Subject: Framework tender, solar panel cleaning robots

Dear design office,

We buy for a group of municipal utilities. Their roof and field arrays lose yield to dust and bird dirt, and crews with poles are slow and exposed to falls. We need a radio-controlled solar panel cleaning robot that drives on the glass and scrubs it, wet or dry. The framework covers 300 machines a year. Our ceiling is 6,500 euros each.

On straight runs it should clean at least 1,000 m² an hour. Ready for use, it must fit a van bay 1,400 mm long, 1,350 mm wide and 300 mm high. Two people carry it, neither lifting more than 25 kg; allow 300 N on each lifting point.

The module makers permit a mean contact pressure of 10 kPa. Clamps stand up to 10 mm above the glass. The machine works on 15 degrees of slope with the hose coming from any side, and on 20 degrees with the hose fed from above. It must stop by itself at the end of a row. An emergency stop on the machine must cut every drive and leave it held on the slope. Roof crews will also tie it to a safety rope: 1,000 N.

Our hoses end in a G1/2 male thread and carry 10 bar. A filled hose hangs on the machine with up to 60 N, and the machine must not run over it. Electrics are to be IP65. The van chargers suit 25.2 V batteries; we expect 2 hours per charge at a mean draw of 310 W.

Tender rules forbid spares that only one supplier can deliver, so wearing parts should be ordinary trade sizes. Our workshops must be able to change whatever wears on the glass without opening the electrics, and to reset the cleaning pressure with hand tools.

Kind regards,
Purchasing, municipal utilities group

The designer's answer:

**What the slope, the hose and the glass ask**

I take 37 kg (363 N) as the mass, an estimate to be weighed. The worst climb is 20°: 363 × sin 20° = 124 N, plus 60 N of hose and about 30 N of scrubbing drag, 214 N in all. If the machine hits a stop, grip limits its thrust to 0.8 × 363 = 290 N; I size the head for 300 N.

**Decisions**

1. **Tracks, not wheels.** Four wheels with 75 × 20 mm patches would press with 363 / 6,000 mm² = 60 kPa. Two 75 mm belts, 500 mm between pulley centres and with 70 % of the tread as land, give 363 / 52,500 mm² = 6.9 kPa. They are T10 belts with a guide rib and soft red rubber. Four nylon rollers a side press the lower run down and one carries the upper run.

2. **One roller brush in front.** Two discs covering a metre would be 500 mm deep against the roller's 160 mm, and 1,250 mm of machine would become about 1,590. Ten bought segments make a brush 1,070 mm long. At 21.6 m/min that sweeps 1,387 m²/h.

3. **Track motors lie aft, with a belt to the front axle.** Motors at the front axle would add 4 kg where head and hose already pull the nose down. Each 80 W motor gives 0.24 N m. Through a 30:1 worm (0.6) and a 28:44 belt (0.95) this makes 6.4 N m at 68 rpm. I rate it at 6 N m: at 50.9 mm radius, 118 N a track or 236 N together, against 214 N. A skid turn needs 0.8 × 363 × 500 / (4 × 565) = 64 N a track more, which on the climb only the 12 N m peak covers.

4. **A power-off brake, not trust in the worm.** 0.5 × 30 × 44/28 = 24 N m a track could hold 463 N. The transfer belt may jump at about half of that, but the slope and hose ask for only 92 N.

5. **Self-aligning bearings on the drive shafts.** The two seats sit on separate folded frames, which never line up exactly. The transfer belt pulls 340 N, 28 mm inboard of the inner bearing: 9.5 N m, or 29 MPa in the 15 mm stainless shaft.

6. **A sealed tub without drives in it.** Battery and electrics sit in a welded tub 300 mm wide between the tracks. Motors and drive shafts stay outside, so none of their seals can fail into it. Of the water parts only the swivel reaches into it; a drain, a third O-ring and an end cap keep leaks out. The tub's floor is 18 mm above the glass, to pass the clamps.

7. **Folded sheet, bar and stock sections.** A moulded shell would look smoother, but every 30,000 euros of tooling adds 100 euros to each of the first year's machines. The price ceiling decides for laser-cut 5052 sheet, turned 6061 and 304, and sawn 6063 sections.

8. **The head hangs on two pins and rests on one screw.** The pivot swings 10° each way. With the brush 148 mm ahead, the M8 screw sets up to about 25 mm of bristle engagement. R-clips release the pins without tools, so the head, about 10 kg, is carried by itself.

9. **Brush drive at the left end.** A 150 W motor with a 10:1 gearbox gives 4.3 N m at 300 rpm over a 1:1 T5 belt. The head's weight puts about 61 N on the bristles; 61 × 0.5 × 0.08 = 2.4 N m is needed. The right bearing floats 2 mm each way, so that length errors don't load it.

10. **The hose hangs on a turning boom.** A fitting in the rear wall would be simpler, but the hose would fall under a track at the first turn. The boom reaches 850 mm from its swivel; the farthest corner, on the brush drive's cover, is about 700 mm away. At the sleeve's mouth 60 N × 770 mm = 46 N m, or 77 MPa in the 20 × 3 tube. A long bonded socket takes this, so the thread behind it doesn't. The water gallery lies between two O-rings, so pressure puts no thrust on the bearings.

11. **Spray ahead of the brush.** Six deflector nozzles sit at 195 mm pitch on a pipe in the hood's nose. With the bristles just touching, each fan is about 575 mm wide (83 mm high, thrown 60° forward, 120° wide); at the deepest setting I estimate 223 mm, which still overlaps.

12. **The stop button breaks the coils.** It lies in series with the contactor's coil and the brake coils, and also removes the drivers' enable signal, in case the contactor sticks.

**Making, at 300 a year**

- Frames, tub, covers, lid and hood: laser, brake or roll, powder coat. Tub, lid, hood, motor box and drive cover are also welded. Bends keep to one sheet thickness inside, but for rolled corners.
- Pulleys: turned and hobbed; the keyed ones are broached. The T5 pulleys' flanges are separate laser-cut discs, so the hob runs out freely.
- Shafts, stubs, housings, bosses: turned; each bearing seat is cut in one chucking with its pilot or shoulder where the shape allows.
- Lugs, brackets, beam, brush tube: sawn from sections, then drilled or tapped in jigs where they have holes.
- Circuit boards: one driver type used three times, and one controller.
- Bought: gearmotors, belts, brush segments, bearings, seals, hinges, latch, nozzles, 25.2 V 31 Ah battery, switchgear, receiver, ultrasonic edge sensors, fasteners.

**Cables and water**

- Battery leads are 4 mm², motor leads 1.5 mm². Sensor and track motor cables enter the tub through M12 glands; the brush motor plugs into the front wall.
- Water runs through coupling, boom and swivel, then a 14 mm tube, bowed to follow the head's swing, to the nozzle pipe.

**Assembly**

1. Press in nuts and studs; weld tub, lid, motor box and drive cover. Plug and test the nozzle pipe at 15 bar before the hood hides its seams; coat.
2. Bolt the cross members to the tub.
3. Build each track unit on its inner frame at the bench and slide it in.
4. Close it with rail, cover and handle as one. The front tab locates; a shim fills the rear gap.
5. Tension track and transfer belt, then screw on the bay floor.
6. Fit sensors, electrics, battery and lid.
7. Build the head, pin it on, connect plug and tube, bond in the boom.

**Service**

- New track: take off the bay floor, slacken both belts, then take rail, cover and handle off sideways. The tub stays shut.
- New bristles: take the brush out of the head, undo two screws in an end disc and slide the segments off.

**Check against the brief**

- 1,000 m²/h: met, 1,387 before turns. Whether one pass cleans, wet or dry, is to be tested.
- Radio control: the receiver is fitted; its hand transmitter is still to be chosen.
- Van bay: met, 1,250 × 1,206 × 266 mm with the boom astern.
- 25 kg each: to be weighed once body and tracks are longer, as the 15° case below demands. For the present ones I estimate about 21 kg on the heavier left side, and 23 kg if the machine weighs 42. Complete, it hangs nose down, so the head should come off first. Crews will lift it whole all the same, so before release the handles' grips must span the lengthened machine's balance points with and without the head, to be found by weighing; the longer rod has to be worked out anew.
- 300 N a handle: met by the present rod. Over the 88 mm grip, 300 × (142/4 − 88/8) = 7.4 N m, or 146 MPa in the 8 mm rod, against 205 MPa yield.
- 10 kPa mean: met, (363 + 60) / 52,500 mm² = 8.1 with the hose. The peak under the front is higher and is to be tested.
- 10 mm clamps: met under the motor bays, 17 mm. The drive plate keeps about 11 mm at the deepest brush setting, less when the nose dips. Before release its 43 mm nose and the cover's 41 mm one must shrink, or the depth screw's travel; then to be tested.
- 15°, hose from any side: missed in one case. Facing downhill with the hose ahead and the brush over the edge, about 54 N m rights the machine against 51 N m. Standing, it holds; a 0.2 g stop takes 6 N m and lifts the tail. Before release, body and tracks must become longer, with battery and motors farther behind the front axle; how much has to be worked out, with a margin, for the hardest stop the brakes can make. That adds mass and turning drag, with only 22 N to spare on the climb, and eats into the boom's 150 mm beyond the corners. None of this is in the model yet: it still has the present, shorter body and tracks, the present places of battery and motors, and the present handles and rods.
- 20°, hose from above: to be tested. The motors' 236 N leaves 22 N for the tracks' own friction, and the grip on wet glass is open.
- Stop at row ends: to be tested. Braking at 0.2 g takes 33 mm and 0.1 s of delay 36 mm, against 86 mm from sensor to front axle.
- Emergency stop: met by the circuit and the brakes; whether the tracks then grip wet glass is to be tested.
- Safety rope: the M8 eye is rated 140 kg in line, but less when the machine turns and the rope pulls at an angle. A swivelling eye rated for 1,000 N every way must replace it; the sheet wall behind it is to be tested.
- Hose: G1/2 met; 60 N gives 77 MPa in the boom, but its bond, the lid and the latch behind it are to be tested; 10 bar gives 1 × 25 / (2 × 1.5) = 8 MPa in the nozzle pipe. Seals to be tested.
- Hose not run over: to be tested when backing; the boom's tip reaches 150 mm beyond the farthest corner.
- IP65: to be tested.
- 2 hours at 310 W: met, 25.2 × 31 / 310 = 2.5 h. With all motors at rated current (17 A) it is 1.8 h.
- Van chargers: the nominal 25.2 V fits; the buyer has yet to confirm that they charge to 29.4 V and suit the socket.
- Track and bristle change with the tub shut, pressure reset by spanner: met.
- Trade-size wearing parts: met for bearings and T5 belts; any lathe shop can turn the rollers. A second supplier for brush segments and coated track belts is to be confirmed.
- 6,500 euros: not costed; part prices and shop hours at 300 a year must be added up before we tender. Stock sections, sheet without tooling and shared pulleys and driver boards serve it.
- Another weak spot: at 12 N m peak the transfer belt needs 343 N between its strands and has 340 N of preload. The drivers' limit must come down towards the (107 + 64) × 0.0509 = 8.7 N m that a turn on the climb needs with the present tracks, and somewhat more with longer ones; tooth jump is then to be tested.

design.py (build123d, millimetres) builds the pieces and their assembly, and ends with product, the parts list, where each made piece names the folder of its shop programs. Its other words: bodies: what moves as one, the first standing still; joins: how the copies of a body hold; joints: a tree, each at 0 in the pose drawn; holds_by: the pair that keeps a setting, or hand, or load; couples: gears, screws, belts and cables; followers: pushed along until they touch; rolls: how it runs on the floor; cables: drawn only; order: each copy with the way it comes from, and how far; show: about six seconds of the product at work; along: threaded on before the wire is fixed; yearly: how many are made in a year; spec: the ratings, loads, sizes and flows of such a product; drives: what moves each axis; tools: tool points with their payload. Part 1 of 4:

FILE: design.py
"""Tracked solar panel cleaning robot with one hooded roller brush. x points forward, y to the left, z up from the glass."""
import math

from build123d import *


X, Y, Z = Vector(1, 0, 0), Vector(0, 1, 0), Vector(0, 0, 1)
SIDES = (1, -1)  # left, right; also front, rear
EDGE = 0.5  # lead-in on turned edges
SLIP = 0.02  # off a shaft that is pushed into its bore by hand
TIGHT = 0.02  # interference of a bearing ring that is pressed in or on
EDGE_BREAK = 0.3  # on cut sheet edges that a hand meets, before coating: pieces to 300 long are tumbled, longer blanks are brushed
PILOT = 0.3  # play of a spigot or panel fitting in a laser-cut hole
GAP = 0.4  # open seam between folded edges
KEY_PLAY = 0.3  # over the back of a key
CLEAR = {3: 3.4, 4: 4.5, 5: 5.5, 6: 6.6, 8: 9}
PITCH = {3: 0.5, 4: 0.7, 5: 0.8, 6: 1, 8: 1.25, 12: 1.75}
CORE = {3: 2.5, 4: 3.3, 5: 4.2, 6: 5, 8: 6.8}
CLINCH = {5: (6.4, 8.7, 2), 6: (8.7, 11, 4)}  # shank, body, height
G18, G14, G12 = (9.728, 0.907, 8.8), (13.157, 1.337, 11.8), (20.955, 1.814, 19.15)  # ISO 228: diameter, pitch, tap drill
M20 = (20, 1.5, 18.5)
B6202, B2202, B6804 = (15, 35, 11, 21.4), (15, 35, 14, 21), (20, 32, 7, 23.8)  # bore, outside, width, inner ring; the 2202 is self-aligning
SEAT_6202, SEAT_6804 = B6202[1] - TIGHT, B6804[1] - TIGHT / 2
BORE_GROOVE, BORE_CLIP_T = (37, 1.6), 1.5  # DIN 472 for 35 mm
CORD, SEAL_WASHER_T = 2, 1  # O-ring cord, bonded washer

# Body
FRAME_T, COVER_T, DECK_T, HOOD_T, PLATE_T = 2.5, 2, 1.5, 1.5, 6  # gauges
FRAME_BOTTOM, FRAME_TOP = 40, 128
DECK_Z, DECK_X, DECK_SKIRT = FRAME_TOP + DECK_T, 357, 10
WEB_X, POST_W, POST_Y = 328, 32, 359
POST_HOLES = [(17, 64), (17, 107)]
RAIL_Y, RAIL_FOOT, RAIL_LIP = 338, 19, 25
RAIL_TAB, RAIL_TAB_Z, RAIL_SCREW_IN, RAIL_SCREW_Z = 33, (80, 122), 19, (92, 111)
SHIM_T, SHIM_Z = 1.5, (50, RAIL_TAB_Z[1])  # rails and inner frames are so much shorter than the tub, at the rear
RAIL_EYE = (16, 79)  # opening between the front bearing's screws: diameter, height
INNER_Y = 241  # outer face of the inner track frame
INNER_IN = INNER_Y - FRAME_T
TUB_X, TUB_Y, TUB_Z, TUB_TOP, TUB_T = WEB_X - FRAME_T, 150, 18, 147, 2
FLOOR_Z, WALL_Y, WALL_X, TAB_X = TUB_Z + TUB_T, TUB_Y - TUB_T, TUB_X - TUB_T, TUB_X - FRAME_T
TUB_STUDS = [(s * 88, z) for s in SIDES for z in (60, 108)]
TAB_SCREW_Y = (RAIL_Y - RAIL_SCREW_IN, INNER_IN + RAIL_SCREW_IN)
DECK_SCREW_X, DECK_SCREW_Y, COVER_FROM = 340, (220, 302), TUB_Y + 2
HANDLE_X, HANDLE_Y, HANDLE_SPAN, HANDLE_EYE, HANDLE_POST = 9, 328, 142, 12, (14, 19)
BAIL_D, BAIL_R, BAIL_W, BAIL_H, BAIL_END = 8, 10, 108, 26, 77
HANDLE_THREAD, BAIL_PLAY = 7, 0.3
BAY_T, BAY_FROM, BAY_END, BAY_LIP, BAY_FLANGE = 1, TUB_Y + 1, TUB_X + 1, 12, 26  # floor of a motor bay
BAY_SCREW_Y, BAY_DRAINS, DRAIN_D = (168, 222), [(k * 300, 185) for k in (-1, 0, 1)], 8
TETHER_Z = 64  # eye for the safety rope, in the middle of the rear wall

# Tracks
AXLE_Z, DRIVE_X, IDLER_X = 60, 258, -242
TRACK_Y, TRACK_W = 282.5, 75
T10 = dict(pitch=10, teeth=32, d=100, module=3, shift=1, backlash=2)  # T10 x 1320 belt on 32 teeth
T5 = dict(pitch=5, teeth=28, d=43.7, module=1.5, shift=0.9, backlash=1)  # on the three motors and the brush
T5_LARGE = dict(pitch=5, teeth=44, d=69.2, module=1.5, shift=1.4, backlash=1)  # on the drive shafts
FLANK = 25
TOOTH_H, RIB_W, RIB_H = 2.5, 6, 4.5
GUIDE_W, GUIDE_D, RIM_BORE, WEB_W = 8, 89, 88, 30
LIGHTENING = {"drive": (24, 30), "idler": (20, 31), "transfer": (14, 21)}  # six holes in a pulley: diameter, radius
ROLLER_D, ROLLER_BORE, ROLLER_AXLE_D, ROLLER_X, ROLLER_PITCH = 40, 10.5, 10, 16, 96
ROLLER_W, ROLLER_PLAY = 60, 1.5  # bore and ends leave room for wet nylon to swell
CARRIER_EDGE, CARRIER_TAB = 11, (68, 18)
ROLLER_DROP = T10["d"] / 2 - TOOTH_H - ROLLER_D / 2
ROLLERS = [(ROLLER_X + k * ROLLER_PITCH, AXLE_Z - ROLLER_DROP) for k in (-1.5, -0.5, 0.5, 1.5)] + [(ROLLER_X, AXLE_Z + ROLLER_DROP)]
RAIL_IN = RAIL_Y - FRAME_T
CARRIER_Y = RAIL_IN - FRAME_T
ROLLER_AXLE_L = CARRIER_Y - INNER_Y
INNER_BEARING_Y, OUTER_BEARING_Y, BEARING_FLOAT = 244.5, 317, 1.5
HOUSING_D, HOUSING_FLANGE, INNER_PILOT, OUTER_PILOT = 44, (72, 10), 28, 14
HOUSING_SCREWS = [(-26, 15), (26, 15)]
IDLER_THREAD, IDLER_SPIGOT, ROLLER_THREAD = 17, (12, FRAME_T + 0.5), 16
WEB_IN, WEB_OUT, PULLEY_BORE = TRACK_Y - WEB_W / 2, TRACK_Y + WEB_W / 2, 17
PULLEY_KEY, BELT_KEY = (5, 25, 5.5), (5, 14, 4.5)  # DIN 6885: width, length, seat above the axis
BELT_W, BELT_PULLEY_W, BELT_FLANGE_D, BELT_FLANGE_T, PULLEY_THREAD = 16, 18, 48, 1.5, 17
TAKE_UP = (14, 3)  # to slacken until the guide rib passes over the teeth, to tighten
TENSION_L, TENSION_W, TENSION_H, TENSION_FLOOR, TENSION_POCKET = 76, 28, 13.5, 3.5, (56, 18)
TENSION_EYE, TENSION_GUIDE, TENSION_RISE = 8, -8, 7
GUIDE_X = IDLER_X - TENSION_EYE + TENSION_GUIDE  # a second screw in the outer block rides in the rail's slot
TENSION_FACES = [(RAIL_Y, 1), (INNER_Y - IDLER_SPIGOT[1], -1)]

# Track motors; they lie aft in the bays beside the tub, where they balance the head and the hose
TRANSFER_L, TRANSFER_Y = 940, 214.5
TRANSFER_SPAN = (TRANSFER_L - T5["pitch"] * (T5["teeth"] + T5_LARGE["teeth"]) / 2) / 2
TRANSFER_CENTRES = TRANSFER_SPAN - ((T5_LARGE["d"] - T5["d"]) / 2) ** 2 / (2 * TRANSFER_SPAN)
TRANSFER_MID, TRANSFER_END = TRANSFER_Y + BELT_PULLEY_W / 2, TRANSFER_Y + BELT_PULLEY_W
TRANSFER_FLANGE_D, TRANSFER_CAP_Y = 75, TRANSFER_Y - BELT_FLANGE_T
SHAFT_Y = TRANSFER_CAP_Y + 0.3
GEARBOX_X, GEARBOX_Y, GEARBOX_W, GEARBOX_SPIGOT = DRIVE_X - TRANSFER_CENTRES, 183, 45, 32
GEARBOX_SCREWS, GEARBOX_THREAD = [(a * 26, b * 20) for a in SIDES for b in SIDES], 12
GEARBOX_LEADS = [(12, 36), (12, 10)]  # motor; brake and Hall sensor
WORM_RISE, TRACK_MOTOR_D, TRACK_MOTOR_END, BRAKE_L = 25, 63, -190, 48
MOUNT_SPOTS, MOUNT_EDGE, MOUNT_SPACER, MOUNT_SLIDE = [(52, 36), (84, 0), (-52, -24)], 9, 16, (5, 3)  # it slides to slacken, to tighten
MOUNT_Y = GEARBOX_Y + GEARBOX_W / 2
MOUNT_GAP = INNER_IN - MOUNT_Y - PLATE_T
MOUNT_NOSE = MOUNT_SPOTS[1][0] + MOUNT_SLIDE[1] + MOUNT_EDGE
JACK_BLOCK, JACK_SCREWS, JACK_THREAD, JACK_L = (25, 12, 37), (-7, 7), (11, 14), 45
JACK_X, JACK_Y = GEARBOX_X + MOUNT_NOSE + sum(MOUNT_SLIDE) + JACK_BLOCK[0] / 2, MOUNT_Y + PLATE_T / 2

# Head pivot
PIVOT_Z, PIVOT_Y, PIVOT_SWING, PIN_D = 96, 190, 10, 12
LUG_RISE, LUG_BASE, LUG_W, LUG_H, LUG_EAR, LUG_PLAY = 31, 10, 56, 36, 12, 0.25
LUG_TIP = (LUG_RISE - LUG_BASE - LUG_H / 2 * math.sin(math.radians(PIVOT_SWING))) / math.cos(math.radians(PIVOT_SWING))
LUG_HOLES = [(a * 21, b * 10) for a in SIDES for b in SIDES]
LUG_SCREWS = [(s * PIVOT_Y + y, PIVOT_Z + z) for s in SIDES for y, z in LUG_HOLES]
PIVOT_X = WEB_X + LUG_RISE
PIN_HEAD, PIN_EYE, CLIP_WIRE, CLIP_ANGLE = (20, 4), 2 * (LUG_EAR + LUG_PLAY) + 4, 2.5, 60
LUG_STEP = (LUG_RISE - PIN_HEAD[0] / 2 - 0.4, LUG_PLAY + LUG_EAR + 2.5)
DEPTH_Z, DEPTH_BLOCK, DEPTH_SCREWS, DEPTH_THREAD = 58, (32, 50, 25), (-16, 16), (14, 18)
STRIKER, STRIKER_SCREWS = (50, 30, 3), (-17, 17)

# Brush head; (x, z) pairs are measured from the brush's axis
BRUSH_X, BRUSH_Z, BRUSH_D = 507, 80, 160
SEGMENTS, SEGMENT_L, SEGMENT_RINGS, TUFTS, SEGMENT_CORE = 10, 107, 8, 36, 64
TUBE_W, TUBE_T, TUBE_END, HUB_KEY_Z = 40, 1.5, 539, 10
HUB_W, HUB_PLUG, HUB_T, HUB_SCREWS, HUB_THREAD = TUBE_W - 2 * TUBE_T - 0.3, 40, 2, [(s * 12, s * 12) for s in SIDES], (8, 11)
BRUSH_END, DISC_T, END_RING_T, STUB_COLLAR = TUBE_END + HUB_T, 4, 8, 20
BEAM_W, BEAM_H, BEAM_T, BEAM_END, BEAM_Z = 30, 90, 2, 565, 5
BEAM_BACK = PIVOT_X + LUG_RISE - BRUSH_X
BEAM_X, BEAM_FRONT = BEAM_BACK + BEAM_W / 2, BEAM_BACK + BEAM_W
BEAM_TOP, BEAM_BOTTOM = BEAM_Z + BEAM_H / 2, BEAM_Z - BEAM_H / 2
TOP_SCREWS = {1: (35, 130), -1: (35, 93)}  # from the beam's left and right end
TOP_SCREW_Y = [s * (BEAM_END - reach) for s in SIDES for reach in TOP_SCREWS[s]]
END_SCREW_Z = (28, -23)
BEAM_ACCESS, BOX_PILOT, BEAM_DRAIN_Y = 12, 3.3, [s * y for s in SIDES for y in (548, PIVOT_Y)]
BRACKET_L, BRACKET_H, BRACKET_T, BRACKET_W = {1: 150, -1: 110}, 80, 8, 25
PLATE_Y = BEAM_END + PLATE_T
END_NOSE, DRIVE_NOSE = 36, 43
BRUSH_HOUSING, BRUSH_SEAT, BRUSH_FLANGE, BRUSH_PCD = 40, 19, (60, 4), 50
BRUSH_FLOAT = 2  # the right bearing slides so far each way
BRUSH_BEARING_Y = {1: PLATE_Y - B2202[2], -1: PLATE_Y - B2202[2] - BRUSH_FLOAT}
STUB_Y, BRUSH_NUT_Y = TUBE_END - HUB_PLUG, PLATE_Y + BRUSH_FLANGE[1]
HOOD_END, HOOD_AT, HOOD_R, HOOD_FROM, HOOD_TO = 550, (4, -21.5), 117.5, 136, 30
MANIFOLD_D, MANIFOLD_T = 28, 1.5
PLUG_SPIGOT, PLUG_RIM, PLUG_HOLLOW = (24.7, 4), 5, (20, 2)  # in each end of the manifold
MANIFOLD_END = HOOD_END - COVER_T - PLUG_RIM
NOZZLE_Y = [k * 195 for k in (-2.5, -1.5, -0.5, 0.5, 1.5, 2.5)]
NOZZLE_BOSS, NOZZLE_SPIGOT, NOZZLE_HOLE, NOZZLE_THREAD = (16, 4), (13, 4), 13.25, 7
NOZZLE_DEFLECTION = 60  # from the nozzle's axis
BOSS_D, BOSS_H = 18, 26
BOSS_SPIGOT, BOSS_HOLE, BOSS_BORE, PORT_THREAD = 12, 12.2, 8, 11
BELT_CENTRES, BELT_PULLEY_Y = 160, 582.5
MOTOR_X = -math.sqrt(BELT_CENTRES ** 2 - BEAM_Z ** 2)
MOTOR_L, MOTOR_SPIGOT, MOTOR_PCD, MOTOR_SLOT = 140, 32, 52, 3
MOTOR_SCREWS = [(a * MOTOR_PCD / 8 ** 0.5, b * MOTOR_PCD / 8 ** 0.5) for a in SIDES for b in SIDES]
BELT_MID, BELT_CAP_Y = BELT_PULLEY_Y + BELT_PULLEY_W / 2, BELT_PULLEY_Y + BELT_PULLEY_W
BOX_BACK, BOX_L, BOX_GLAND, BOX_RIDGE = -201, 155, (-135, 15), 6
BOX_TOP, BOX_BOTTOM, BOX_FRONT = BEAM_TOP + HOOD_T + COVER_T, BEAM_BOTTOM - COVER_T, BEAM_FRONT - 5
COVER_BACK, COVER_TOP, COVER_NOSE, COVER_DEPTH = -193, 52, 41, 40
COVER_SCREWS = [(-146, 41), (-146, -32), (5, 34), (5, -34)]
HOSE_D, COUPLER_L, ELBOW_RISE, ELBOW_ARM, ELBOW_ANGLE = 14, 14, 11, 26, -28

# Lid, swivel and boom
LID_L, LID_W, LID_R, LID_Z, LID_BOTTOM = 696, 380, 38, 158, 134
LID_UNDER = LID_Z - COVER_T
LID_STOP_Y, LID_STOP_W, GASKET = 135, 20, (15, 15)
PAN_X, PAN_L, PAN_W, PAN_FLANGE, PAN_T = 5, 514, 250, 16, 1.5
HINGE_X, HINGE_Y, HINGE_Z, LID_OPEN = 354, 105, 136, 80
HINGE_FEET, HINGE_SCREWS, DRIVER_ACCESS = [(-10, -36), (-10, 36)], [(-30, 13), (30, 13)], 12
LATCH_AT, LATCH_LEVER = (-285, -38), 84
CAM_REACH, CAM_W, CAM_T, CAM_RAMP, CAM_LAND = 32, 22, 4, 30, 0.5
CAM_TOE = -CAM_W / 2 - CAM_LAND / math.tan(math.radians(CAM_RAMP))
KEEPER_W, KEEPER_FLAT, KEEPER_RAMP, KEEPER_ANGLE = 16.5, (-24, 2), 26, 20
STOP_AT, LAMP_AT, BUTTON_AT, ANTENNA_AT = (295, 112), (295, 78), (295, 50), (295, -133)
SWIVEL_X, SWIVEL_FLANGE, SWIVEL_PCD, SWIVEL_D, SWIVEL_H = 215, (96, 6), 78, 54, 42
SWIVEL_SPIGOT, PORT_Z, GALLERY, SEAL_Z, SEAL_GROOVE = (54, 36), 19, (26, 12), (-3, 8, 30), (23.5, 2.65)
SWIVEL_SCREWS = [(a * SWIVEL_PCD / 8 ** 0.5, b * SWIVEL_PCD / 8 ** 0.5) for a in SIDES for b in SIDES]
LOWER_BEARING_Z, END_CAP, WEEP_D, WEEP_Z = -24, (35, 7), 4, 3
DETENT_Z, DETENT_L, DETENT_BALL, DIMPLE_D = -11, 16, 5, 5
SPINDLE_D, SPINDLE_H, BOOM_RISE = 35, 108, 89
SPINDLE_FLOOR, SPINDLE_PORT, PLUG_THREAD, BOOM_PORT = 14, 6, 8, (20.25, 12)
BOOM_ANGLE, BOOM_REACH, BOOM_D, BOOM_T, BOOM_THREAD = 183, 850, 20, 3, 12
SLEEVE_AF, SLEEVE_HEX, SLEEVE_L, COUPLING_AF, COUPLING_L = 25, 14, 62, 25, 42
SLEEVE_SPIGOT, SLEEVE_BORE, SLEEVE_SOCKET, HOSE_THREAD = (20, 11), 10, (20.1, 36), 14
SOCKET_Z = SLEEVE_L - SLEEVE_SOCKET[1]
SLEEVE_TAPPED = SOCKET_Z - BOOM_THREAD - 3
BOOM_FROM = SPINDLE_D / 2 + SOCKET_Z - BOOM_THREAD
BOOM_L = BOOM_REACH - COUPLING_L + BOOM_THREAD - BOOM_FROM

# Electrics
BATTERY_X, BATTERY, STRAP_X, STRAP_STUD_Y, STRAP_W, PAD_T, PAD_SQUEEZE = -235, (140, 228, 75), (-40, 40), 128, 25, 5, 1.5
TRAY_T = 1.5
TRAY_Z = FLOOR_Z + TRAY_T
PANEL_X, PANEL_L, PANEL_W = 25, 300, 280
PANEL_STUDS = [(a * 138, b * 128) for a in SIDES for b in SIDES]
STANDOFF_H, BOARD_T = 10, 1.6
DRIVER, CONTROLLER = (80, 60), (110, 80)
DRIVER_HOLES = [(a * 35, b * 25) for a in SIDES for b in SIDES]
CONTROLLER_HOLES = [(a * 50, b * 35) for a in SIDES for b in SIDES]
DRIVERS_AT, CONTROLLER_AT = [(15, 100), (15, -100), (115, 92)], (35, 0)
DRIVER_SOCKETS = {"power": (-31, 0), "motor": (0, 24), "signal": (0, -24)}
CONTROLLER_SOCKETS = {"supply": (-48, 14), "coil": (-48, -2), "receiver": (-48, -18), "left": (-32, 33), "left motor": (-14, 33), "brush": (6, 33), "panel": (30, 33),
                      "right": (-32, -33), "right motor": (-14, -33), "sensor 3": (4, -33), "sensor 4": (20, -33), "sensor 1": (48, 10), "sensor 2": (48, -10)}
EAR_PITCH, EAR_T = 60, 3
FUSE_AT, CONTACTOR_AT, BUS_AT, RECEIVER_AT = (-100, -60), (-57, -60), (-77, 45), (125, -90)
FUSE, CONTACTOR, BUS, RECEIVER = (22, 44, 22), (32, 40, 42), (30, 44, 20), (30, 44, 14)
UNITS_AT = [FUSE_AT, CONTACTOR_AT, BUS_AT, RECEIVER_AT]
SENSOR_X, SENSOR_Z, SENSOR_L, GLAND_AT, SOCKET_AT, CHARGE_AT, VENT_AT = 344, 30, 55, (120, 57), (40, 100), (-125, 100), (0, 100)
SIDE_GLANDS = [(-40, AXLE_Z + z) for _, z in GEARBOX_LEADS]


def polar(centre, radius, degrees):
    return centre[0] + radius * math.cos(math.radians(degrees)), centre[1] + radius * math.sin(math.radians(degrees))


MANIFOLD_AT = polar(HOOD_AT, HOOD_R - HOOD_T - MANIFOLD_D / 2, HOOD_TO)
BOSS_Z = MANIFOLD_AT[1] + MANIFOLD_D / 2
NOZZLE_Z = BOSS_Z - MANIFOLD_D - NOZZLE_BOSS[1]
STRIKER_Z = BEAM_BOTTOM + STRIKER[1] / 2
LIGHTENING_AT = {pulley: [polar((0, 0), r, a) for a in range(30, 360, 60)] for pulley, (_, r) in LIGHTENING.items()}
BRUSH_SCREWS = [polar((0, 0), BRUSH_PCD / 2, a) for a in (60, 180, 300)]
BOARD_HOLES = [(x + u, y + v) for x, y in DRIVERS_AT for u, v in DRIVER_HOLES] + [(CONTROLLER_AT[0] + u, CONTROLLER_AT[1] + v) for u, v in CONTROLLER_HOLES]
UNIT_STUDS = [(x, y + s * EAR_PITCH / 2) for x, y in UNITS_AT for s in SIDES]
FLOOR_STUDS = [(BATTERY_X + x, s * STRAP_STUD_Y) for x in STRAP_X for s in SIDES] + [(PANEL_X + x, y) for x, y in PANEL_STUDS]
HINGE_SPOTS = [(HINGE_X + x, s * HINGE_Y + y) for s in SIDES for x, y in HINGE_FEET]
DECK_SPOTS = [(end * DECK_SCREW_X, s * y) for s in SIDES for end in SIDES for y in DECK_SCREW_Y]
BAY_SPOTS = [(end * DECK_SCREW_X, s * y) for s in SIDES for end in SIDES for y in BAY_SCREW_Y]
JACK_SPOTS = [(JACK_X + x, AXLE_Z) for x in JACK_SCREWS]
GEARBOX_SPOTS, SPACER_SPOTS = ([(GEARBOX_X + u, AXLE_Z + v) for u, v in spots] for spots in (GEARBOX_SCREWS, MOUNT_SPOTS))
HANDLE_POSTS = [HANDLE_X + s * HANDLE_SPAN / 2 for s in SIDES]


# ---------------------------------------------------------------- features that many pieces share

def facing(x, y, z, way, across=None):
    """A place whose own z points along way and whose own x points along across."""
    return Location(Plane((x, y, z), x_dir=across if across is not None else Y if abs(way.X) > 0.9 else X, z_dir=way))


def side_view(y=0.0):
    return Plane((0, y, 0), x_dir=X, z_dir=-Y)


def end_view(x=0.0):
    return Plane((x, 0, 0), x_dir=Y, z_dir=X)


def top_view(z=0.0):
    return Plane.XY.offset(z)


def block(xs, ys, zs, mode=Mode.ADD):
    with Locations((sum(xs) / 2, sum(ys) / 2, sum(zs) / 2)):
        Box(*(abs(b - a) for a, b in (xs, ys, zs)), mode=mode)


def rounds(plane, d, depth, spots=((0, 0),), mode=Mode.ADD):
    """Cylinders that stand on the plane; a negative depth goes below it."""
    with BuildSketch(plane) as circles:
        with Locations(*spots):
            Circle(d / 2)
    extrude(circles.sketch, amount=depth, dir=plane.z_dir, mode=mode)


def holes(plane, d, spots=((0, 0),), reach=FRAME_T):
    """Through holes that reach to both sides of the plane."""
    rounds(plane.offset(-reach), d, 2 * reach, spots, Mode.SUBTRACT)


def slots(plane, d, travel, spots, reach):
    with BuildSketch(plane) as shapes:
        with Locations(*spots):
            SlotCenterToCenter(travel, d)
    extrude(shapes.sketch, amount=reach, both=True, mode=Mode.SUBTRACT)


def hexagon(af, z0, z1, mode=Mode.ADD):
    with BuildSketch(top_view(z0)) as flats:
        RegularPolygon(af / 2, 6, major_radius=False)
    extrude(flats.sketch, amount=z1 - z0, dir=Z, mode=mode)


def turned(start, outside, inside=None, edge=EDGE, mode=Mode.ADD):
    """Revolves steps (diameter, end along z) that begin at start, with a lead-in on every outer corner."""
    def line(steps):
        ends = [start] + [z for _, z in steps]
        return [Vector(d / 2, z) for (d, _), a, b in zip(steps, ends, ends[1:]) for z in (a, b)]

    corners, points = line(outside) + line(inside or [(0, outside[-1][1])])[::-1], []
    for before, here, after in zip(corners[-1:] + corners, corners, corners[1:] + corners[:1]):
        a, b = here - before, after - here
        broken = edge and here.X and a.cross(b).Z > 0 and min(a.length, b.length) > 2.5 * edge
        points += [here - a.normalized() * edge, here + b.normalized() * edge] if broken else [here]
    with BuildSketch(Plane.XZ) as section:
        Polygon(*[(p.X, p.Y) for p in points], align=None)
    revolve(section.sketch, Axis.Z, mode=mode)


def groove(d0, d1, z0, width):
    turned(z0, [(d1, z0 + width)], [(d0, z0 + width)], edge=0, mode=Mode.SUBTRACT)


def folded(corners, t, radii=None):
    """Section through folded sheet from the corners of its middle line; the inside radius is t unless radii are given."""
    corners = [Vector(c) for c in corners]
    ways = [(b - a).normalized() for a, b in zip(corners, corners[1:])]
    stations = [(corners[0], ways[0])]
    for corner, a, b, r in zip(corners[1:], ways, ways[1:], radii or [t] * len(ways)):
        half, middle = math.radians(a.get_angle(b)) / 2, r + t / 2
        crown = corner + (b - a).normalized() * (middle / math.cos(half) - middle)
        stations += [(corner - a * middle * math.tan(half), a), (crown, (a + b).normalized()), (corner + b * middle * math.tan(half), b)]
    stations.append((corners[-1], ways[-1]))
    faces = [[at + Z.cross(way) * (s * t / 2) for at, way in stations] for s in SIDES]
    edges = [Edge.make_line(faces[0][k], faces[1][k]) for k in (0, -1)]
    for p in faces:
        edges += [Edge.make_line(p[k], p[k + 1]) for k in range(0, len(p), 3)]
        edges += [Edge.make_three_point_arc(*p[k:k + 3]) for k in range(1, len(p) - 1, 3)]
    return Face(Wire(edges))


def hoop(length, width, r, t, height):
    """A strip bent round a rectangle of these outer sizes, with its seam at the rear."""
    a, b = (length - t) / 2, (width - t) / 2
    extrude(folded([(-a, GAP / 2), (-a, b), (a, b), (a, -b), (-a, -b), (-a, -GAP / 2)], t, [r - t] * 4), amount=height, dir=Z)


def tangent(point, radius, way):
    """Angle at which a line from point touches a circle about the origin; way 1 passes above it, -1 below."""
    return math.degrees(math.atan2(point[1], point[0]) - way * math.acos(radius / math.hypot(*point)))


def nosed(plane, back, top, bottom, nose):
    """Side outline of the head's plates: square over the beam, tapering to a round nose about the brush's axis."""
    upper, lower = (BEAM_FRONT, top), (BEAM_FRONT, bottom)
    a, b = polar((0, 0), nose, tangent(upper, nose, 1)), polar((0, 0), nose, tangent(lower, nose, -1))
    with BuildSketch(plane) as outline:
        with BuildLine():
            Polyline(a, upper, (back, top), (back, bottom), lower, b)
            ThreePointArc(b, (nose, 0), a)
        make_face()
    return outline.sketch


def teeth(belt, z0, z1):
    """Tooth gaps of a timing pulley, the first on +x; hobbed with a shifted standard module and topped"""
    module, flank = belt["module"], math.radians(FLANK)
    r, shift = module * belt["teeth"] / 2, module * belt["shift"]
    width = module * math.pi / 2 - 2 * shift * math.tan(flank) + belt["backlash"]
    involute = lambda a: math.tan(a) - a
    half = lambda at: math.degrees(width / (2 * r) - involute(flank) + involute(math.acos(r * math.cos(flank) / at)))
    radii = [r + shift - k * module for k in (1.25, 0.625, 0)]
    upper, lower = ([polar((0, 0), at, s * half(at)) for at in radii] for s in SIDES)
    with BuildSketch() as gap:
        with BuildLine():
            ThreePointArc(*upper)
            ThreePointArc(*lower)
            Line(upper[0], lower[0])
            Line(upper[-1], lower[-1])
        make_face()
    with BuildSketch(top_view(z0)) as gaps:
        with PolarLocations(0, belt["teeth"]):
            add(gap.sketch)
    extrude(gaps.sketch, amount=z1 - z0, dir=Z, mode=Mode.SUBTRACT)


def keyseat(key, z):
    width, length, seat = key
    with BuildSketch(end_view(seat)) as pocket:
        with Locations((0, z)):
            SlotOverall(length, width, rotation=90)
    extrude(pocket.sketch, amount=2 * width, mode=Mode.SUBTRACT)


def keyway(key, z0, z1):
    block((0, key[2] + key[0] + KEY_PLAY), (-key[0] / 2, key[0] / 2), (z0, z1), Mode.SUBTRACT)


def end_wall_holes(x, front, way=1):
    """Holes that the tub's end wall and the cross member's web have in common; way is -1 in a piece that is turned round."""
    wall, (y, z) = end_view(x), SOCKET_AT if front else CHARGE_AT
    holes(wall, 12 + PILOT, [(s * GLAND_AT[0], GLAND_AT[1]) for s in SIDES] + ([] if front else [VENT_AT]))
    holes(wall, 20 + PILOT, [(way * y, z)])
    if front:
        holes(wall, CLEAR[6], [(y, DEPTH_Z) for y in DEPTH_SCREWS])
    else:
        holes(wall, CLEAR[8], [(0, TETHER_Z)])


def take_up_slots(plane, d, spots, travel):
    """Slots for screws that slide forward to slacken a belt and back to tighten it."""
    slots(plane, d, sum(travel), [(x + (travel[0] - travel[1]) / 2, z) for x, z in spots], FRAME_T)


def mirrored(piece):
    with BuildPart() as twin:
        add(piece)
        mirror(about=Plane.XZ, mode=Mode.REPLACE)
    return twin.part


# ---------------------------------------------------------------- body

def make_tub():
    """Holds battery and electrics, and nothing that turns; its top edge presses into the lid's gasket"""
    # The four corners and their reliefs are welded watertight after folding; they are drawn as folded
    t = TUB_T
    x, y, z = TUB_X - t / 2, TUB_Y - t / 2, TUB_Z + t / 2
    with BuildPart() as tub:
        extrude(end_view() * folded([(-y, TUB_TOP), (-y, z), (y, z), (y, TUB_TOP)], t), amount=TUB_X, both=True)
        for s in SIDES:
            block((s * (TUB_X - 2 * t), s * TUB_X), (-TUB_Y, TUB_Y), (TUB_Z, TUB_Z + 2 * t), Mode.SUBTRACT)
        extrude(side_view() * folded([(-x, TUB_TOP), (-x, z), (x, z), (x, TUB_TOP)], t), amount=TUB_Y - 2 * t, both=True)
        for s in SIDES:
            block((s * WALL_X, s * TUB_X), (GAP - WALL_Y, WALL_Y - GAP), (TUB_Z + 2 * t, TUB_TOP))
            end_wall_holes(s * x, s > 0)
            holes(end_view(s * x), 6, TUB_STUDS)
            holes(side_view(s * y), 12 + PILOT, SIDE_GLANDS)
        holes(top_view(z), 5, FLOOR_STUDS)
    return tub.part


def make_latch_keeper():
    """Welded inside the tub's rear wall; the cam rides under its ramp and draws the lid down by as much as 7 mm"""
    start, knee = [(y, FRAME_T / 2) for y in KEEPER_FLAT]
    with BuildPart() as keeper:
        extrude(end_view() * folded([start, knee, polar(knee, KEEPER_RAMP, KEEPER_ANGLE)], FRAME_T), amount=KEEPER_W, dir=X)
    return keeper.part


def cross_member(front):
    """A shallow tray that opens outward; its closed ends are the body's corner posts."""
    t = FRAME_T
    top, bottom, end = FRAME_TOP - t / 2, FRAME_BOTTOM + t / 2, POST_Y - t / 2
    with BuildPart() as member:
        extrude(side_view() * folded([(POST_W, top), (-t / 2, top), (-t / 2, bottom), (POST_W, bottom)], t), amount=POST_Y - 2 * t, both=True)
        posts = folded([(POST_W, end), (-t / 2, end), (-t / 2, -end), (POST_W, -end)], t)
        extrude(top_view(FRAME_BOTTOM + 2 * t) * posts, amount=FRAME_TOP - FRAME_BOTTOM - 4 * t, dir=Z)
        for s in SIDES:
            block((t, POST_W), (s * (POST_Y - t), s * POST_Y), (FRAME_BOTTOM, FRAME_TOP))
            holes(side_view(s * end), CLEAR[5], POST_HOLES)
        for z in (top, bottom):
            block((t, POST_W), (t + GAP - POST_Y, POST_Y - t - GAP), (z - t / 2, z + t / 2))
        web = end_view(-t / 2)
        end_wall_holes(-t / 2, front, 1 if front else -1)
        holes(web, CLEAR[6], TUB_STUDS + [(s * y, z) for s in SIDES for y in TAB_SCREW_Y for z in RAIL_SCREW_Z])
        holes(top_view(top), CLINCH[5][0], [(DECK_SCREW_X - WEB_X, s * y) for s in SIDES for y in DECK_SCREW_Y])
        holes(top_view(bottom), CLINCH[5][0], [(DECK_SCREW_X - WEB_X, s * y) for s in SIDES for y in BAY_SCREW_Y])
        holes(top_view(bottom), 12 + PILOT, [(SENSOR_X - WEB_X, s * TRACK_Y) for s in SIDES])
        if front:
            holes(web, CLEAR[6], LUG_SCREWS)
            for z, d in ((top, CLEAR[5]), (bottom, DRIVER_ACCESS)):
                holes(top_view(z), d, [(x - WEB_X, y) for x, y in HINGE_SPOTS])
        else:
            holes(web, CLEAR[6], [(s * (y + way * TENSION_RISE), AXLE_Z) for s in SIDES for y, way in TENSION_FACES])
    return member.part


def make_front_member():
    return cross_member(True)


def make_rear_member():
    return cross_member(False)


def track_frame(foot_z, way):
    """Z section with a tab at each end; lip and tabs point to the track, which lies on the +y side if way is 1. The front tab locates it, and the rear one is shimmed."""
    t, ends = FRAME_T, {1: TUB_X, -1: SHIM_T - TUB_X}
    web, top, bottom = way * t / 2, FRAME_TOP - t / 2, foot_z + t / 2
    front, rear = (ends[s] - s * t / 2 for s in SIDES)
    section = folded([(way * RAIL_LIP, top), (web, top), (web, bottom), (-way * RAIL_FOOT, bottom)], t)
    extrude(end_view(ends[-1] + GAP) * section, amount=ends[1] - ends[-1] - 2 * GAP, dir=X)
    for s in SIDES:
        block((ends[s] - s * 2 * t, ends[s]), (0, way * RAIL_LIP), (RAIL_TAB_Z[0] - t, FRAME_TOP), Mode.SUBTRACT)
    tabs = folded([(rear, way * RAIL_TAB), (rear, web), (front, web), (front, way * RAIL_TAB)], t)
    extrude(top_view(RAIL_TAB_Z[0]) * tabs, amount=RAIL_TAB_Z[1] - RAIL_TAB_Z[0], dir=Z)
    for x in (front, rear):
        holes(end_view(x), CLINCH[6][0], [(way * RAIL_SCREW_IN, z) for z in RAIL_SCREW_Z])
    holes(side_view(web), CLEAR[6], [(DRIVE_X + u, AXLE_Z + v) for u, v in HOUSING_SCREWS])


def make_left_rail():
    """Outer track frame."""
    web = side_view(-FRAME_T / 2)
    with BuildPart() as rail:
        track_frame(FRAME_BOTTOM, -1)
        holes(web, OUTER_PILOT + PILOT, [(DRIVE_X, AXLE_Z)])
        holes(web, RAIL_EYE[0], [(DRIVE_X, RAIL_EYE[1])])
        holes(web, CLEAR[6], ROLLERS[-1:])
        take_up_slots(web, CLEAR[8], [(IDLER_X, AXLE_Z)], TAKE_UP)
        take_up_slots(web, CLEAR[5], [(GUIDE_X, AXLE_Z)], TAKE_UP)
        holes(top_view(FRAME_TOP), CLEAR[5], [(x, HANDLE_Y - RAIL_Y) for x in HANDLE_POSTS])
    return rail.part


def make_right_rail():
    return mirrored(make_left_rail())


def make_left_frame():
    """Inner track frame; motor, shaft, idler and rollers are built on it at the bench"""
    web = side_view(FRAME_T / 2)
    with BuildPart() as frame:
        track_frame(TUB_Z, 1)
        holes(web, INNER_PILOT + PILOT, [(DRIVE_X, AXLE_Z)])
        holes(web, CLEAR[6], ROLLERS)
        take_up_slots(web, IDLER_SPIGOT[0] + PILOT, [(IDLER_X, AXLE_Z)], TAKE_UP)
        holes(web, CLINCH[6][0], SPACER_SPOTS)
        holes(web, CLEAR[5], JACK_SPOTS)
    return frame.part


def make_right_frame():
    return mirrored(make_left_frame())


def make_rail_shim():
    """Fills the gap behind a rear tab once the front one is tight, and backs the member beside the tension screw; it is picked from sheet of 0.5 to 2 mm to suit"""
    with BuildPart() as shim:
        with BuildSketch():
            with Locations((0, sum(SHIM_Z) / 2)):
                RectangleRounded(2 * RAIL_SCREW_IN, SHIM_Z[1] - SHIM_Z[0], 3)
        extrude(amount=SHIM_T)
        holes(top_view(), CLEAR[6], [(0, z) for z in RAIL_SCREW_Z])
    return shim.part


def make_bay_floor():
    """Guards motor and transfer belt against fingers and slurry. It shuts their bay from the tub to the inner frame, under whose foot it laps, and drains it"""
    t = BAY_T
    low, high, wall, tip = TUB_Z - t / 2, FRAME_BOTTOM - t / 2, BAY_END + t / 2, BAY_END + BAY_FLANGE
    with BuildPart() as floor:
        section = folded([(-tip, high), (-wall, high), (-wall, low), (wall, low), (wall, high), (tip, high)], t)
        extrude(side_view(BAY_FROM + 2 * t) * section, amount=INNER_Y - BAY_FROM - 2 * t, dir=Y)
        extrude(end_view() * folded([(BAY_FROM + t / 2, TUB_Z + BAY_LIP), (BAY_FROM + t / 2, low), (INNER_Y, low)], t), amount=BAY_END - 3 * t, both=True)
        holes(top_view(high), CLEAR[5], BAY_SPOTS[:4])
        holes(top_view(low), DRAIN_D, BAY_DRAINS)
    return floor.part


def make_left_cover():
    """Lies over track and motor; it comes off sideways with its rail and handle, and the tub stays shut."""
    t = DECK_T
    y = RAIL_Y + 1 + t / 2
    with BuildPart() as cover:
        extrude(end_view() * folded([(COVER_FROM, -t / 2), (y, -t / 2), (y, -DECK_SKIRT)], t), amount=TUB_X - 3, both=True)
        block((-DECK_X, DECK_X), (COVER_FROM, y - 1.5 * t), (-t, 0))
        holes(top_view(), CLEAR[5], DECK_SPOTS[:4] + [(x, HANDLE_Y) for x in HANDLE_POSTS])
    return cover.part


def make_right_cover():
    return mirrored(make_left_cover())


def make_handle_post():
    with BuildPart() as post:
        turned(0, [HANDLE_POST], [(5, HANDLE_THREAD), (CORE[5], HANDLE_EYE), (0, HANDLE_POST[1])])
        holes(end_view(), BAIL_D + BAIL_PLAY, [(0, HANDLE_EYE)], HANDLE_POST[0])
    return post.part


def make_handle_bail():
    """Cold-drawn rod; its bends keep it between the posts."""
    a = BAIL_W / 2
    with BuildPart() as bail:
        with BuildLine(side_view()) as path:
            FilletPolyline((-BAIL_END, 0), (-a, 0), (-a, BAIL_H), (a, BAIL_H), (a, 0), (BAIL_END, 0), radius=BAIL_R)
        with BuildSketch(end_view(-BAIL_END)):
            Circle(BAIL_D / 2)
        sweep(path=path.wire())
    return bail.part


# ---------------------------------------------------------------- running gear

def track_wheel(name, hub):
    """Toothed T10 rim with a guide groove, on a thick web"""
    w = TRACK_W / 2
    with BuildPart() as wheel:
        turned(-w, [(T10["d"], w)], [(RIM_BORE, -WEB_W / 2), *hub, (RIM_BORE, w)])
        groove(GUIDE_D, T10["d"] + 2, -GUIDE_W / 2, GUIDE_W)
        teeth(T10, -w, w)
        holes(top_view(), LIGHTENING[name][0], LIGHTENING_AT[name], WEB_W)
    return wheel.part


def make_drive_pulley():
    with BuildPart() as pulley:
        add(track_wheel("drive", [(PULLEY_BORE, WEB_W / 2)]))
        keyway(PULLEY_KEY, -WEB_W / 2, WEB_W / 2)
    return pulley.part


def make_idler_pulley():
    seat = WEB_W / 2 - B6202[2]
    return track_wheel("idler", [(SEAT_6202, -seat), (30, seat), (SEAT_6202, WEB_W / 2)])


def make_drive_shaft():
    """Seat of the belt pulley, inner journal, collar, seat of the track pulley and outer journal; both inner rings are pressed on"""
    journal, length = B2202[0] + TIGHT / 2, OUTER_BEARING_Y + B2202[2] - SHAFT_Y
    steps = [(B2202[0] - SLIP, INNER_BEARING_Y - 1), (journal, INNER_BEARING_Y + B2202[2]), (20, WEB_IN), (PULLEY_BORE - SLIP, WEB_OUT - 0.5), (journal, SHAFT_Y + length)]
    with BuildPart() as shaft:
        turned(0, [(d, y - SHAFT_Y) for d, y in steps], [(6, PULLEY_THREAD), (CORE[6], PULLEY_THREAD + 3), (0, length)])
        keyseat(BELT_KEY, TRANSFER_MID - SHAFT_Y)
        keyseat(PULLEY_KEY, TRACK_Y - SHAFT_Y)
    return shaft.part


def make_inner_housing():
    """Its shoulder and a circlip locate the drive shaft's inner bearing both ways"""
    shoulder = INNER_BEARING_Y - INNER_IN
    end = shoulder + B2202[2] + 4.5
    with BuildPart() as housing:
        turned(0, [(INNER_PILOT, FRAME_T), (HOUSING_FLANGE[0], FRAME_T + HOUSING_FLANGE[1]), (HOUSING_D, end)], [(23, shoulder), (B2202[1], end)])
        groove(B2202[1] - 1, BORE_GROOVE[0], shoulder + B2202[2], BORE_GROOVE[1])
        holes(top_view(), 6, HOUSING_SCREWS, end)
    return housing.part


OUTER_HOUSING_Y = OUTER_BEARING_Y - BEARING_FLOAT


def make_outer_housing():
    """Closed seat behind the rail, in which the outer bearing floats; it slides off with the rail"""
    face, seat = RAIL_IN - OUTER_HOUSING_Y, B2202[2] + 2 * BEARING_FLOAT
    with BuildPart() as housing:
        turned(0, [(HOUSING_D, face - HOUSING_FLANGE[1]), (HOUSING_FLANGE[0], face), (OUTER_PILOT, face + FRAME_T)], [(B2202[1], seat), (26, seat + 1), (0, face + FRAME_T)])
        holes(top_view(), 6, HOUSING_SCREWS, face)
    return housing.part


def make_motor_mount():
    """Carries a track gearmotor and slides on three spacers, pushed at its nose by a jack screw. The screws' heads are staggered in the bay, where a spanner reaches each from below"""
    (slack, tight), (upper, front, rear) = MOUNT_SLIDE, MOUNT_SPOTS
    corners = [(upper[0] + tight, upper[1]), (upper[0] - slack, upper[1]), GEARBOX_SCREWS[2], (GEARBOX_SCREWS[3][0], -10), (rear[0] - slack, rear[1]),
               (GEARBOX_SCREWS[1][0], rear[1]), (front[0] + tight, -PLATE_T), (front[0] + tight, PLATE_T)]
    with BuildPart() as mount:
        with BuildSketch():
            Polygon(*corners, align=None)
            offset(amount=MOUNT_EDGE)
        extrude(amount=PLATE_T)
        for d, spots in ((GEARBOX_SPIGOT + PILOT, [(0, 0)]), (CLEAR[5], GEARBOX_SCREWS)):
            holes(top_view(), d, spots, PLATE_T)
        slots(top_view(), CLEAR[6], slack + tight, [(x + (tight - slack) / 2, y) for x, y in MOUNT_SPOTS], PLATE_T)
    return mount.part


def make_jack_block():
    """Stands on the inner frame between the transfer belt's strands and holds the jack screw in line with the mount"""
    length, width, height = JACK_BLOCK
    with BuildPart() as nut:
        block((-length / 2, length / 2), (-width / 2, width / 2), (0, height))
        holes(end_view(), 6, [(0, INNER_IN - JACK_Y)], length)
        for d, depth in zip((5, CORE[5]), JACK_THREAD):
            rounds(top_view(), d, depth, [(x, 0) for x in JACK_SCREWS], Mode.SUBTRACT)
    return nut.part


def tapped_ends(length, d, depth):
    """Bore of an axle that is tapped at both ends."""
    drilled = depth + 3 * PITCH[d]
    return [(d, depth), (CORE[d], drilled), (0, length - drilled), (CORE[d], length - depth), (d, length)]


def make_idler_axle():
    """Dead axle. Its outer end is clamped to the rail; its inner spigot slides in the frame's slot, so one screw frees it"""
    start, length = INNER_Y - IDLER_SPIGOT[1], RAIL_IN - 0.5 - INNER_Y + IDLER_SPIGOT[1]
    with BuildPart() as axle:
        turned(0, [IDLER_SPIGOT, (20, WEB_IN - start), (B6202[0] - SLIP, length)], tapped_ends(length, 8, IDLER_THREAD))
    return axle.part


def sleeve(length, d=20, bore=15.25):
    """Spacer; on a 15 mm shaft it bears on a bearing's inner ring"""
    with BuildPart() as spacer:
        turned(0, [(d, length)], [(bore, length)])
    return spacer.part


def make_mount_spacer():
    return sleeve(MOUNT_GAP, MOUNT_SPACER, CLEAR[6])


def make_transfer_sleeve():
    return sleeve(INNER_BEARING_Y - TRANSFER_END - BELT_FLANGE_T)


def make_drive_sleeve():
    return sleeve(OUTER_BEARING_Y - WEB_OUT)


def make_idler_spacer():
    return sleeve(WEB_W - 2 * B6202[2])


def make_idler_sleeve():
    return sleeve(RAIL_IN - WEB_OUT)


def make_roller():
    """Nylon roller, grooved for the belt's guide rib"""
    middle, length = TRACK_Y - INNER_Y - ROLLER_PLAY, ROLLER_AXLE_L - 2 * ROLLER_PLAY
    with BuildPart() as roller:
        turned(0, [(20, middle - ROLLER_W / 2), (ROLLER_D, middle + ROLLER_W / 2), (20, length)], [(ROLLER_BORE, length)])
        groove(ROLLER_D - 6, ROLLER_D + 2, middle - GUIDE_W / 2, GUIDE_W)
    return roller.part


def make_roller_axle():
    with BuildPart() as axle:
        turned(0, [(ROLLER_AXLE_D, ROLLER_AXLE_L)], tapped_ends(ROLLER_AXLE_L, 6, ROLLER_THREAD))
    return axle.part


def make_carrier():
    """Hangs on the bolt in the middle of the rail and holds the outer ends of the roller axles; two tabs bear under the rail's foot"""
    t, spots = FRAME_T, [(x - ROLLER_X, z - AXLE_Z) for x, z in ROLLERS]
    bottom, tab = -ROLLER_DROP - CARRIER_EDGE, FRAME_BOTTOM - AXLE_Z - t / 2
    with BuildPart() as carrier:
        with BuildSketch():
            Polygon(spots[1], spots[2], spots[4], align=None)
            offset(amount=CARRIER_EDGE)
            with Locations(spots[0], spots[3]):
                Circle(CARRIER_EDGE)
            with Locations((0, bottom)):
                Rectangle(3 * ROLLER_PITCH, tab - 1.5 * t - bottom, align=(Align.CENTER, Align.MIN))
        extrude(amount=t / 2, both=True)
        for s in SIDES:
            extrude(end_view(s * ROLLER_PITCH) * folded([(bottom, 0), (tab, 0), (tab, CARRIER_TAB[1])], t), amount=CARRIER_TAB[0] / 2, both=True)
        holes(top_view(), CLEAR[6], spots)
    return carrier.part


def make_tension_block():
    with BuildPart() as tensioner:
        with BuildSketch():
            SlotOverall(TENSION_L, TENSION_W)
        extrude(amount=TENSION_H)
        with BuildSketch(top_view(TENSION_FLOOR)):
            SlotOverall(*TENSION_POCKET)
        extrude(amount=TENSION_H, mode=Mode.SUBTRACT)
        holes(top_view(), CLEAR[8], [(TENSION_EYE, 0)], TENSION_H)
        holes(top_view(), 5, [(TENSION_GUIDE, 0)], TENSION_H)
        rounds(end_view(-TENSION_L / 2), 6, 14, [(0, TENSION_RISE)], Mode.SUBTRACT)
    return tensioner.part

# ---------------------------------------------------------------- head pivot

def make_pivot_lug():
    """Slice of a T section; the corners of its square ear end the head's swing, and a step keeps the pin's hexagon from turning"""
    with BuildPart() as lug:
        block((0, LUG_BASE), (-LUG_W / 2, LUG_W / 2), (-LUG_H / 2, LUG_H / 2))
        block((0, LUG_RISE + LUG_TIP), (LUG_PLAY, LUG_PLAY + LUG_EAR), (-LUG_H / 2, LUG_H / 2))
        block((0, LUG_STEP[0]), (LUG_PLAY, LUG_STEP[1]), (-LUG_H / 2, LUG_H / 2))
        holes(side_view(), PIN_D, [(LUG_RISE, 0)], LUG_W)
        holes(end_view(), 6, LUG_HOLES, LUG_BASE)
    return lug.part


def make_pivot_pin():
    """An R-clip holds it, so that the head comes off by hand and is carried by itself"""
    with BuildPart() as pin:
        hexagon(PIN_HEAD[0], -PIN_HEAD[1], PIN_EYE + 5)
        turned(-PIN_HEAD[1], [(25, 0), (PIN_D - 0.06, PIN_EYE + 5)], mode=Mode.INTERSECT)
        holes(side_view(), CLIP_WIRE + 0.5, [(0, PIN_EYE)], PIN_D)
    return pin.part


def make_depth_block():
    length, width, height = DEPTH_BLOCK
    with BuildPart() as nut:
        block((0, length), (-width / 2, width / 2), (-height / 2, height / 2))
        holes(end_view(), 8, reach=length)
        rounds(end_view(), CORE[6], DEPTH_THREAD[1], [(y, 0) for y in DEPTH_SCREWS], Mode.SUBTRACT)
        rounds(end_view(), 6, DEPTH_THREAD[0], [(y, 0) for y in DEPTH_SCREWS], Mode.SUBTRACT)
    return nut.part


def make_striker():
    """Spreads the depth screw's push over the beam's thin wall"""
    with BuildPart() as striker:
        with BuildSketch():
            RectangleRounded(*STRIKER[:2], 3)
        extrude(amount=STRIKER[2])
        holes(top_view(), CLEAR[4], [(y, 0) for y in STRIKER_SCREWS], STRIKER[2])
    return striker.part


# ---------------------------------------------------------------- brush head

BEAM_LUG_HOLES = [(y, z - BRUSH_Z - BEAM_Z) for y, z in LUG_SCREWS]
BEAM_STRIKER_HOLES = [(y, STRIKER_Z - BEAM_Z) for y in STRIKER_SCREWS]
BOX_SCREW_Y = TOP_SCREW_Y[:2]


def make_beam():
    with BuildPart() as beam:
        with BuildSketch(side_view()):
            RectangleRounded(BEAM_W, BEAM_H, BEAM_T)
            Rectangle(BEAM_W - 2 * BEAM_T, BEAM_H - 2 * BEAM_T, mode=Mode.SUBTRACT)
        extrude(amount=BEAM_END, both=True)
        holes(top_view(BEAM_H / 2), CLEAR[6], [(0, y) for y in TOP_SCREW_Y])
        holes(top_view(-BEAM_H / 2), BOX_PILOT, [(0, y) for y in BOX_SCREW_Y])
        holes(end_view(-BEAM_W / 2), CLEAR[6], BEAM_LUG_HOLES)
        holes(end_view(-BEAM_W / 2), BOX_PILOT, BEAM_STRIKER_HOLES)
        holes(end_view(BEAM_W / 2), BEAM_ACCESS, BEAM_LUG_HOLES)  # for the lug screws and their driver; plugged afterwards
        holes(top_view(-BEAM_H / 2), DRAIN_D, [(0, y) for y in BEAM_DRAIN_Y])  # drains, two on each side for work across the slope
    return beam.part


def bracket(side):
    """Slice of angle inside the beam's end, which takes the plate's screws and the top screws"""
    w = BRACKET_W / 2
    with BuildPart() as angle:
        block((-w, w), (0, BRACKET_L[side]), (-BRACKET_T, 0))
        block((-w, w), (0, BRACKET_T), (-BRACKET_H, 0))
        holes(top_view(), 6, [(0, y) for y in TOP_SCREWS[side]], BRACKET_T)
        holes(side_view(), 6, [(0, z - BEAM_TOP + BEAM_T) for z in END_SCREW_Z], BRACKET_T)
    return angle.part


def make_left_bracket():
    return bracket(1)


def make_right_bracket():
    return bracket(-1)


def head_plate(back, top, bottom, nose):
    with BuildPart() as plate:
        extrude(nosed(side_view(), back, top, bottom, nose), amount=PLATE_T / 2, both=True)
        fillet(plate.edges().filter_by(Axis.Y).group_by(Axis.X)[0], 3)
        holes(side_view(), BRUSH_HOUSING + PILOT, reach=PLATE_T)
        holes(side_view(), 4, BRUSH_SCREWS, PLATE_T)
        holes(side_view(), CLEAR[6], [(BEAM_X, z) for z in END_SCREW_Z], PLATE_T)
    return plate.part


def make_end_plate():
    return head_plate(BEAM_BACK, BEAM_TOP, BEAM_BOTTOM, END_NOSE)


def make_drive_plate():
    with BuildPart() as plate:
        add(head_plate(BOX_BACK, BOX_TOP, BOX_BOTTOM, DRIVE_NOSE))
        with BuildSketch(side_view()):  # the ridge that stands over the motor box
            with Locations(((BOX_BACK + BEAM_BACK) / 2, BOX_TOP - BOX_RIDGE)):
                RectangleRounded(BEAM_BACK - BOX_BACK, 4 * BOX_RIDGE, 3)
        extrude(amount=PLATE_T / 2, both=True)
        slots(side_view(), MOTOR_SPIGOT + PILOT, MOTOR_SLOT, [(MOTOR_X, BEAM_Z)], PLATE_T)  # the motor slides to tension the belt
        slots(side_view(), CLEAR[5], MOTOR_SLOT, [(MOTOR_X + u, BEAM_Z + v) for u, v in MOTOR_SCREWS], PLATE_T)
        holes(side_view(), 4, COVER_SCREWS, PLATE_T)
    return plate.part


def make_brush_housing():
    """Flanged seat of a 2202 bearing. At the drive end a circlip locates it; at the other it floats."""
    end = BRUSH_SEAT + BRUSH_FLANGE[1]
    with BuildPart() as housing:
        turned(0, [(BRUSH_HOUSING, BRUSH_SEAT), (BRUSH_FLANGE[0], end)], [(B2202[1], BRUSH_SEAT), (28, end)])
        groove(B2202[1] - 1, BORE_GROOVE[0], BRUSH_SEAT - B2202[2] - BORE_GROOVE[1], BORE_GROOVE[1])
        holes(top_view(), CLEAR[4], BRUSH_SCREWS, end)
    return housing.part


def make_brush_tube():
    """Square, so that it drives the bristle segments"""
    with BuildPart() as tube:
        with BuildSketch(side_view()):
            RectangleRounded(TUBE_W, TUBE_W, TUBE_T)
            Rectangle(TUBE_W - 2 * TUBE_T, TUBE_W - 2 * TUBE_T, mode=Mode.SUBTRACT)
        extrude(amount=TUBE_END, both=True)
    return tube.part


HUB_L, HUB_EDGE = HUB_PLUG + HUB_T, 0.4


def make_brush_hub():
    """Square plug, bonded into the tube on all four sides; its stub is pressed in over a key, and the keyway is stopped with epoxy"""
    with BuildPart() as hub:
        for z0, z1, width in ((0, HUB_PLUG, HUB_W), (HUB_PLUG, HUB_L, TUBE_W)):
            with BuildSketch(top_view(z0)):
                RectangleRounded(width, width, TUBE_T)
            extrude(amount=z1 - z0)
        holes(top_view(), B2202[0], reach=HUB_L)
        chamfer(hub.edges().filter_by(Plane.XY).group_by(Axis.Z)[0], HUB_EDGE)
        keyway(BELT_KEY, 0, HUB_L)
        for d, depth in zip((4, CORE[4]), HUB_THREAD):
            rounds(top_view(HUB_L), d, -depth, HUB_SCREWS, Mode.SUBTRACT)
    return hub.part


def make_brush_disc():
    """Bright ring at each end of the brush; it comes off for a change of segments."""
    with BuildPart() as disc:
        rounds(top_view(), SEGMENT_CORE, DISC_T)
        holes(top_view(), STUB_COLLAR + PILOT, reach=DISC_T)
        holes(top_view(), CLEAR[4], HUB_SCREWS, DISC_T)
    return disc.part


STUB_SHOULDER, STUB_L, STUB_RELIEF = PLATE_Y - BRUSH_FLOAT - 0.5 - STUB_Y, BRUSH_NUT_Y + 16 - STUB_Y, (9.4, 2.65)
STUB_SHANK = (B2202[0] + 2 * TIGHT, HUB_L)


def make_end_stub():
    """Ends in M12 for the nut that clamps spacer and inner ring against the collar."""
    with BuildPart() as stub:
        turned(0, [STUB_SHANK, (STUB_COLLAR, BRUSH_BEARING_Y[-1] - STUB_Y), (B2202[0] - SLIP, STUB_SHOULDER), (12, STUB_L)])
        groove(STUB_RELIEF[0], 13, STUB_SHOULDER, STUB_RELIEF[1])
        keyseat(BELT_KEY, HUB_KEY_Z)
    return stub.part


def make_drive_stub():
    """The screw in its end clamps pulley, sleeve and inner ring against the collar."""
    length = BELT_CAP_Y - 0.3 - STUB_Y
    with BuildPart() as stub:
        turned(0, [STUB_SHANK, (STUB_COLLAR, BRUSH_BEARING_Y[1] - STUB_Y), (B2202[0] - SLIP, length)], [(0, length - PULLEY_THREAD - 3), (CORE[6], length - PULLEY_THREAD), (6, length)])
        for z in (HUB_KEY_Z, BELT_MID - STUB_Y):
            keyseat(BELT_KEY, z)
    return stub.part


def make_brush_sleeve():
    return sleeve(BELT_PULLEY_Y - BELT_FLANGE_T - PLATE_Y)


def make_brush_spacer():
    """Between the right bearing's inner ring and the nut; the stub's thread centres it"""
    return sleeve(BRUSH_NUT_Y - BRUSH_BEARING_Y[-1] - B2202[2], bore=12.25)


def belt_pulley(size):
    """Keyed T5 pulley"""
    with BuildPart() as pulley:
        turned(0, [(size["d"], BELT_PULLEY_W)], [(B2202[0], BELT_PULLEY_W)])
        teeth(size, 0, BELT_PULLEY_W)
        keyway(BELT_KEY, 0, BELT_PULLEY_W)
    return pulley.part


def make_belt_pulley():
    return belt_pulley(T5)


def make_transfer_pulley():
    with BuildPart() as pulley:
        add(belt_pulley(T5_LARGE))
        holes(top_view(), LIGHTENING["transfer"][0], LIGHTENING_AT["transfer"], BELT_PULLEY_W)
    return pulley.part


def belt_flange(bore, d=BELT_FLANGE_D):
    with BuildPart() as disc:
        rounds(top_view(), d, BELT_FLANGE_T)
        holes(top_view(), bore)
    return disc.part


def make_pulley_flange():
    return belt_flange(B6202[0] + PILOT)


def make_transfer_flange():
    """On each side of a transfer pulley"""
    return belt_flange(B6202[0] + PILOT, TRANSFER_FLANGE_D)


def make_pulley_cap():
    return belt_flange(CLEAR[6])
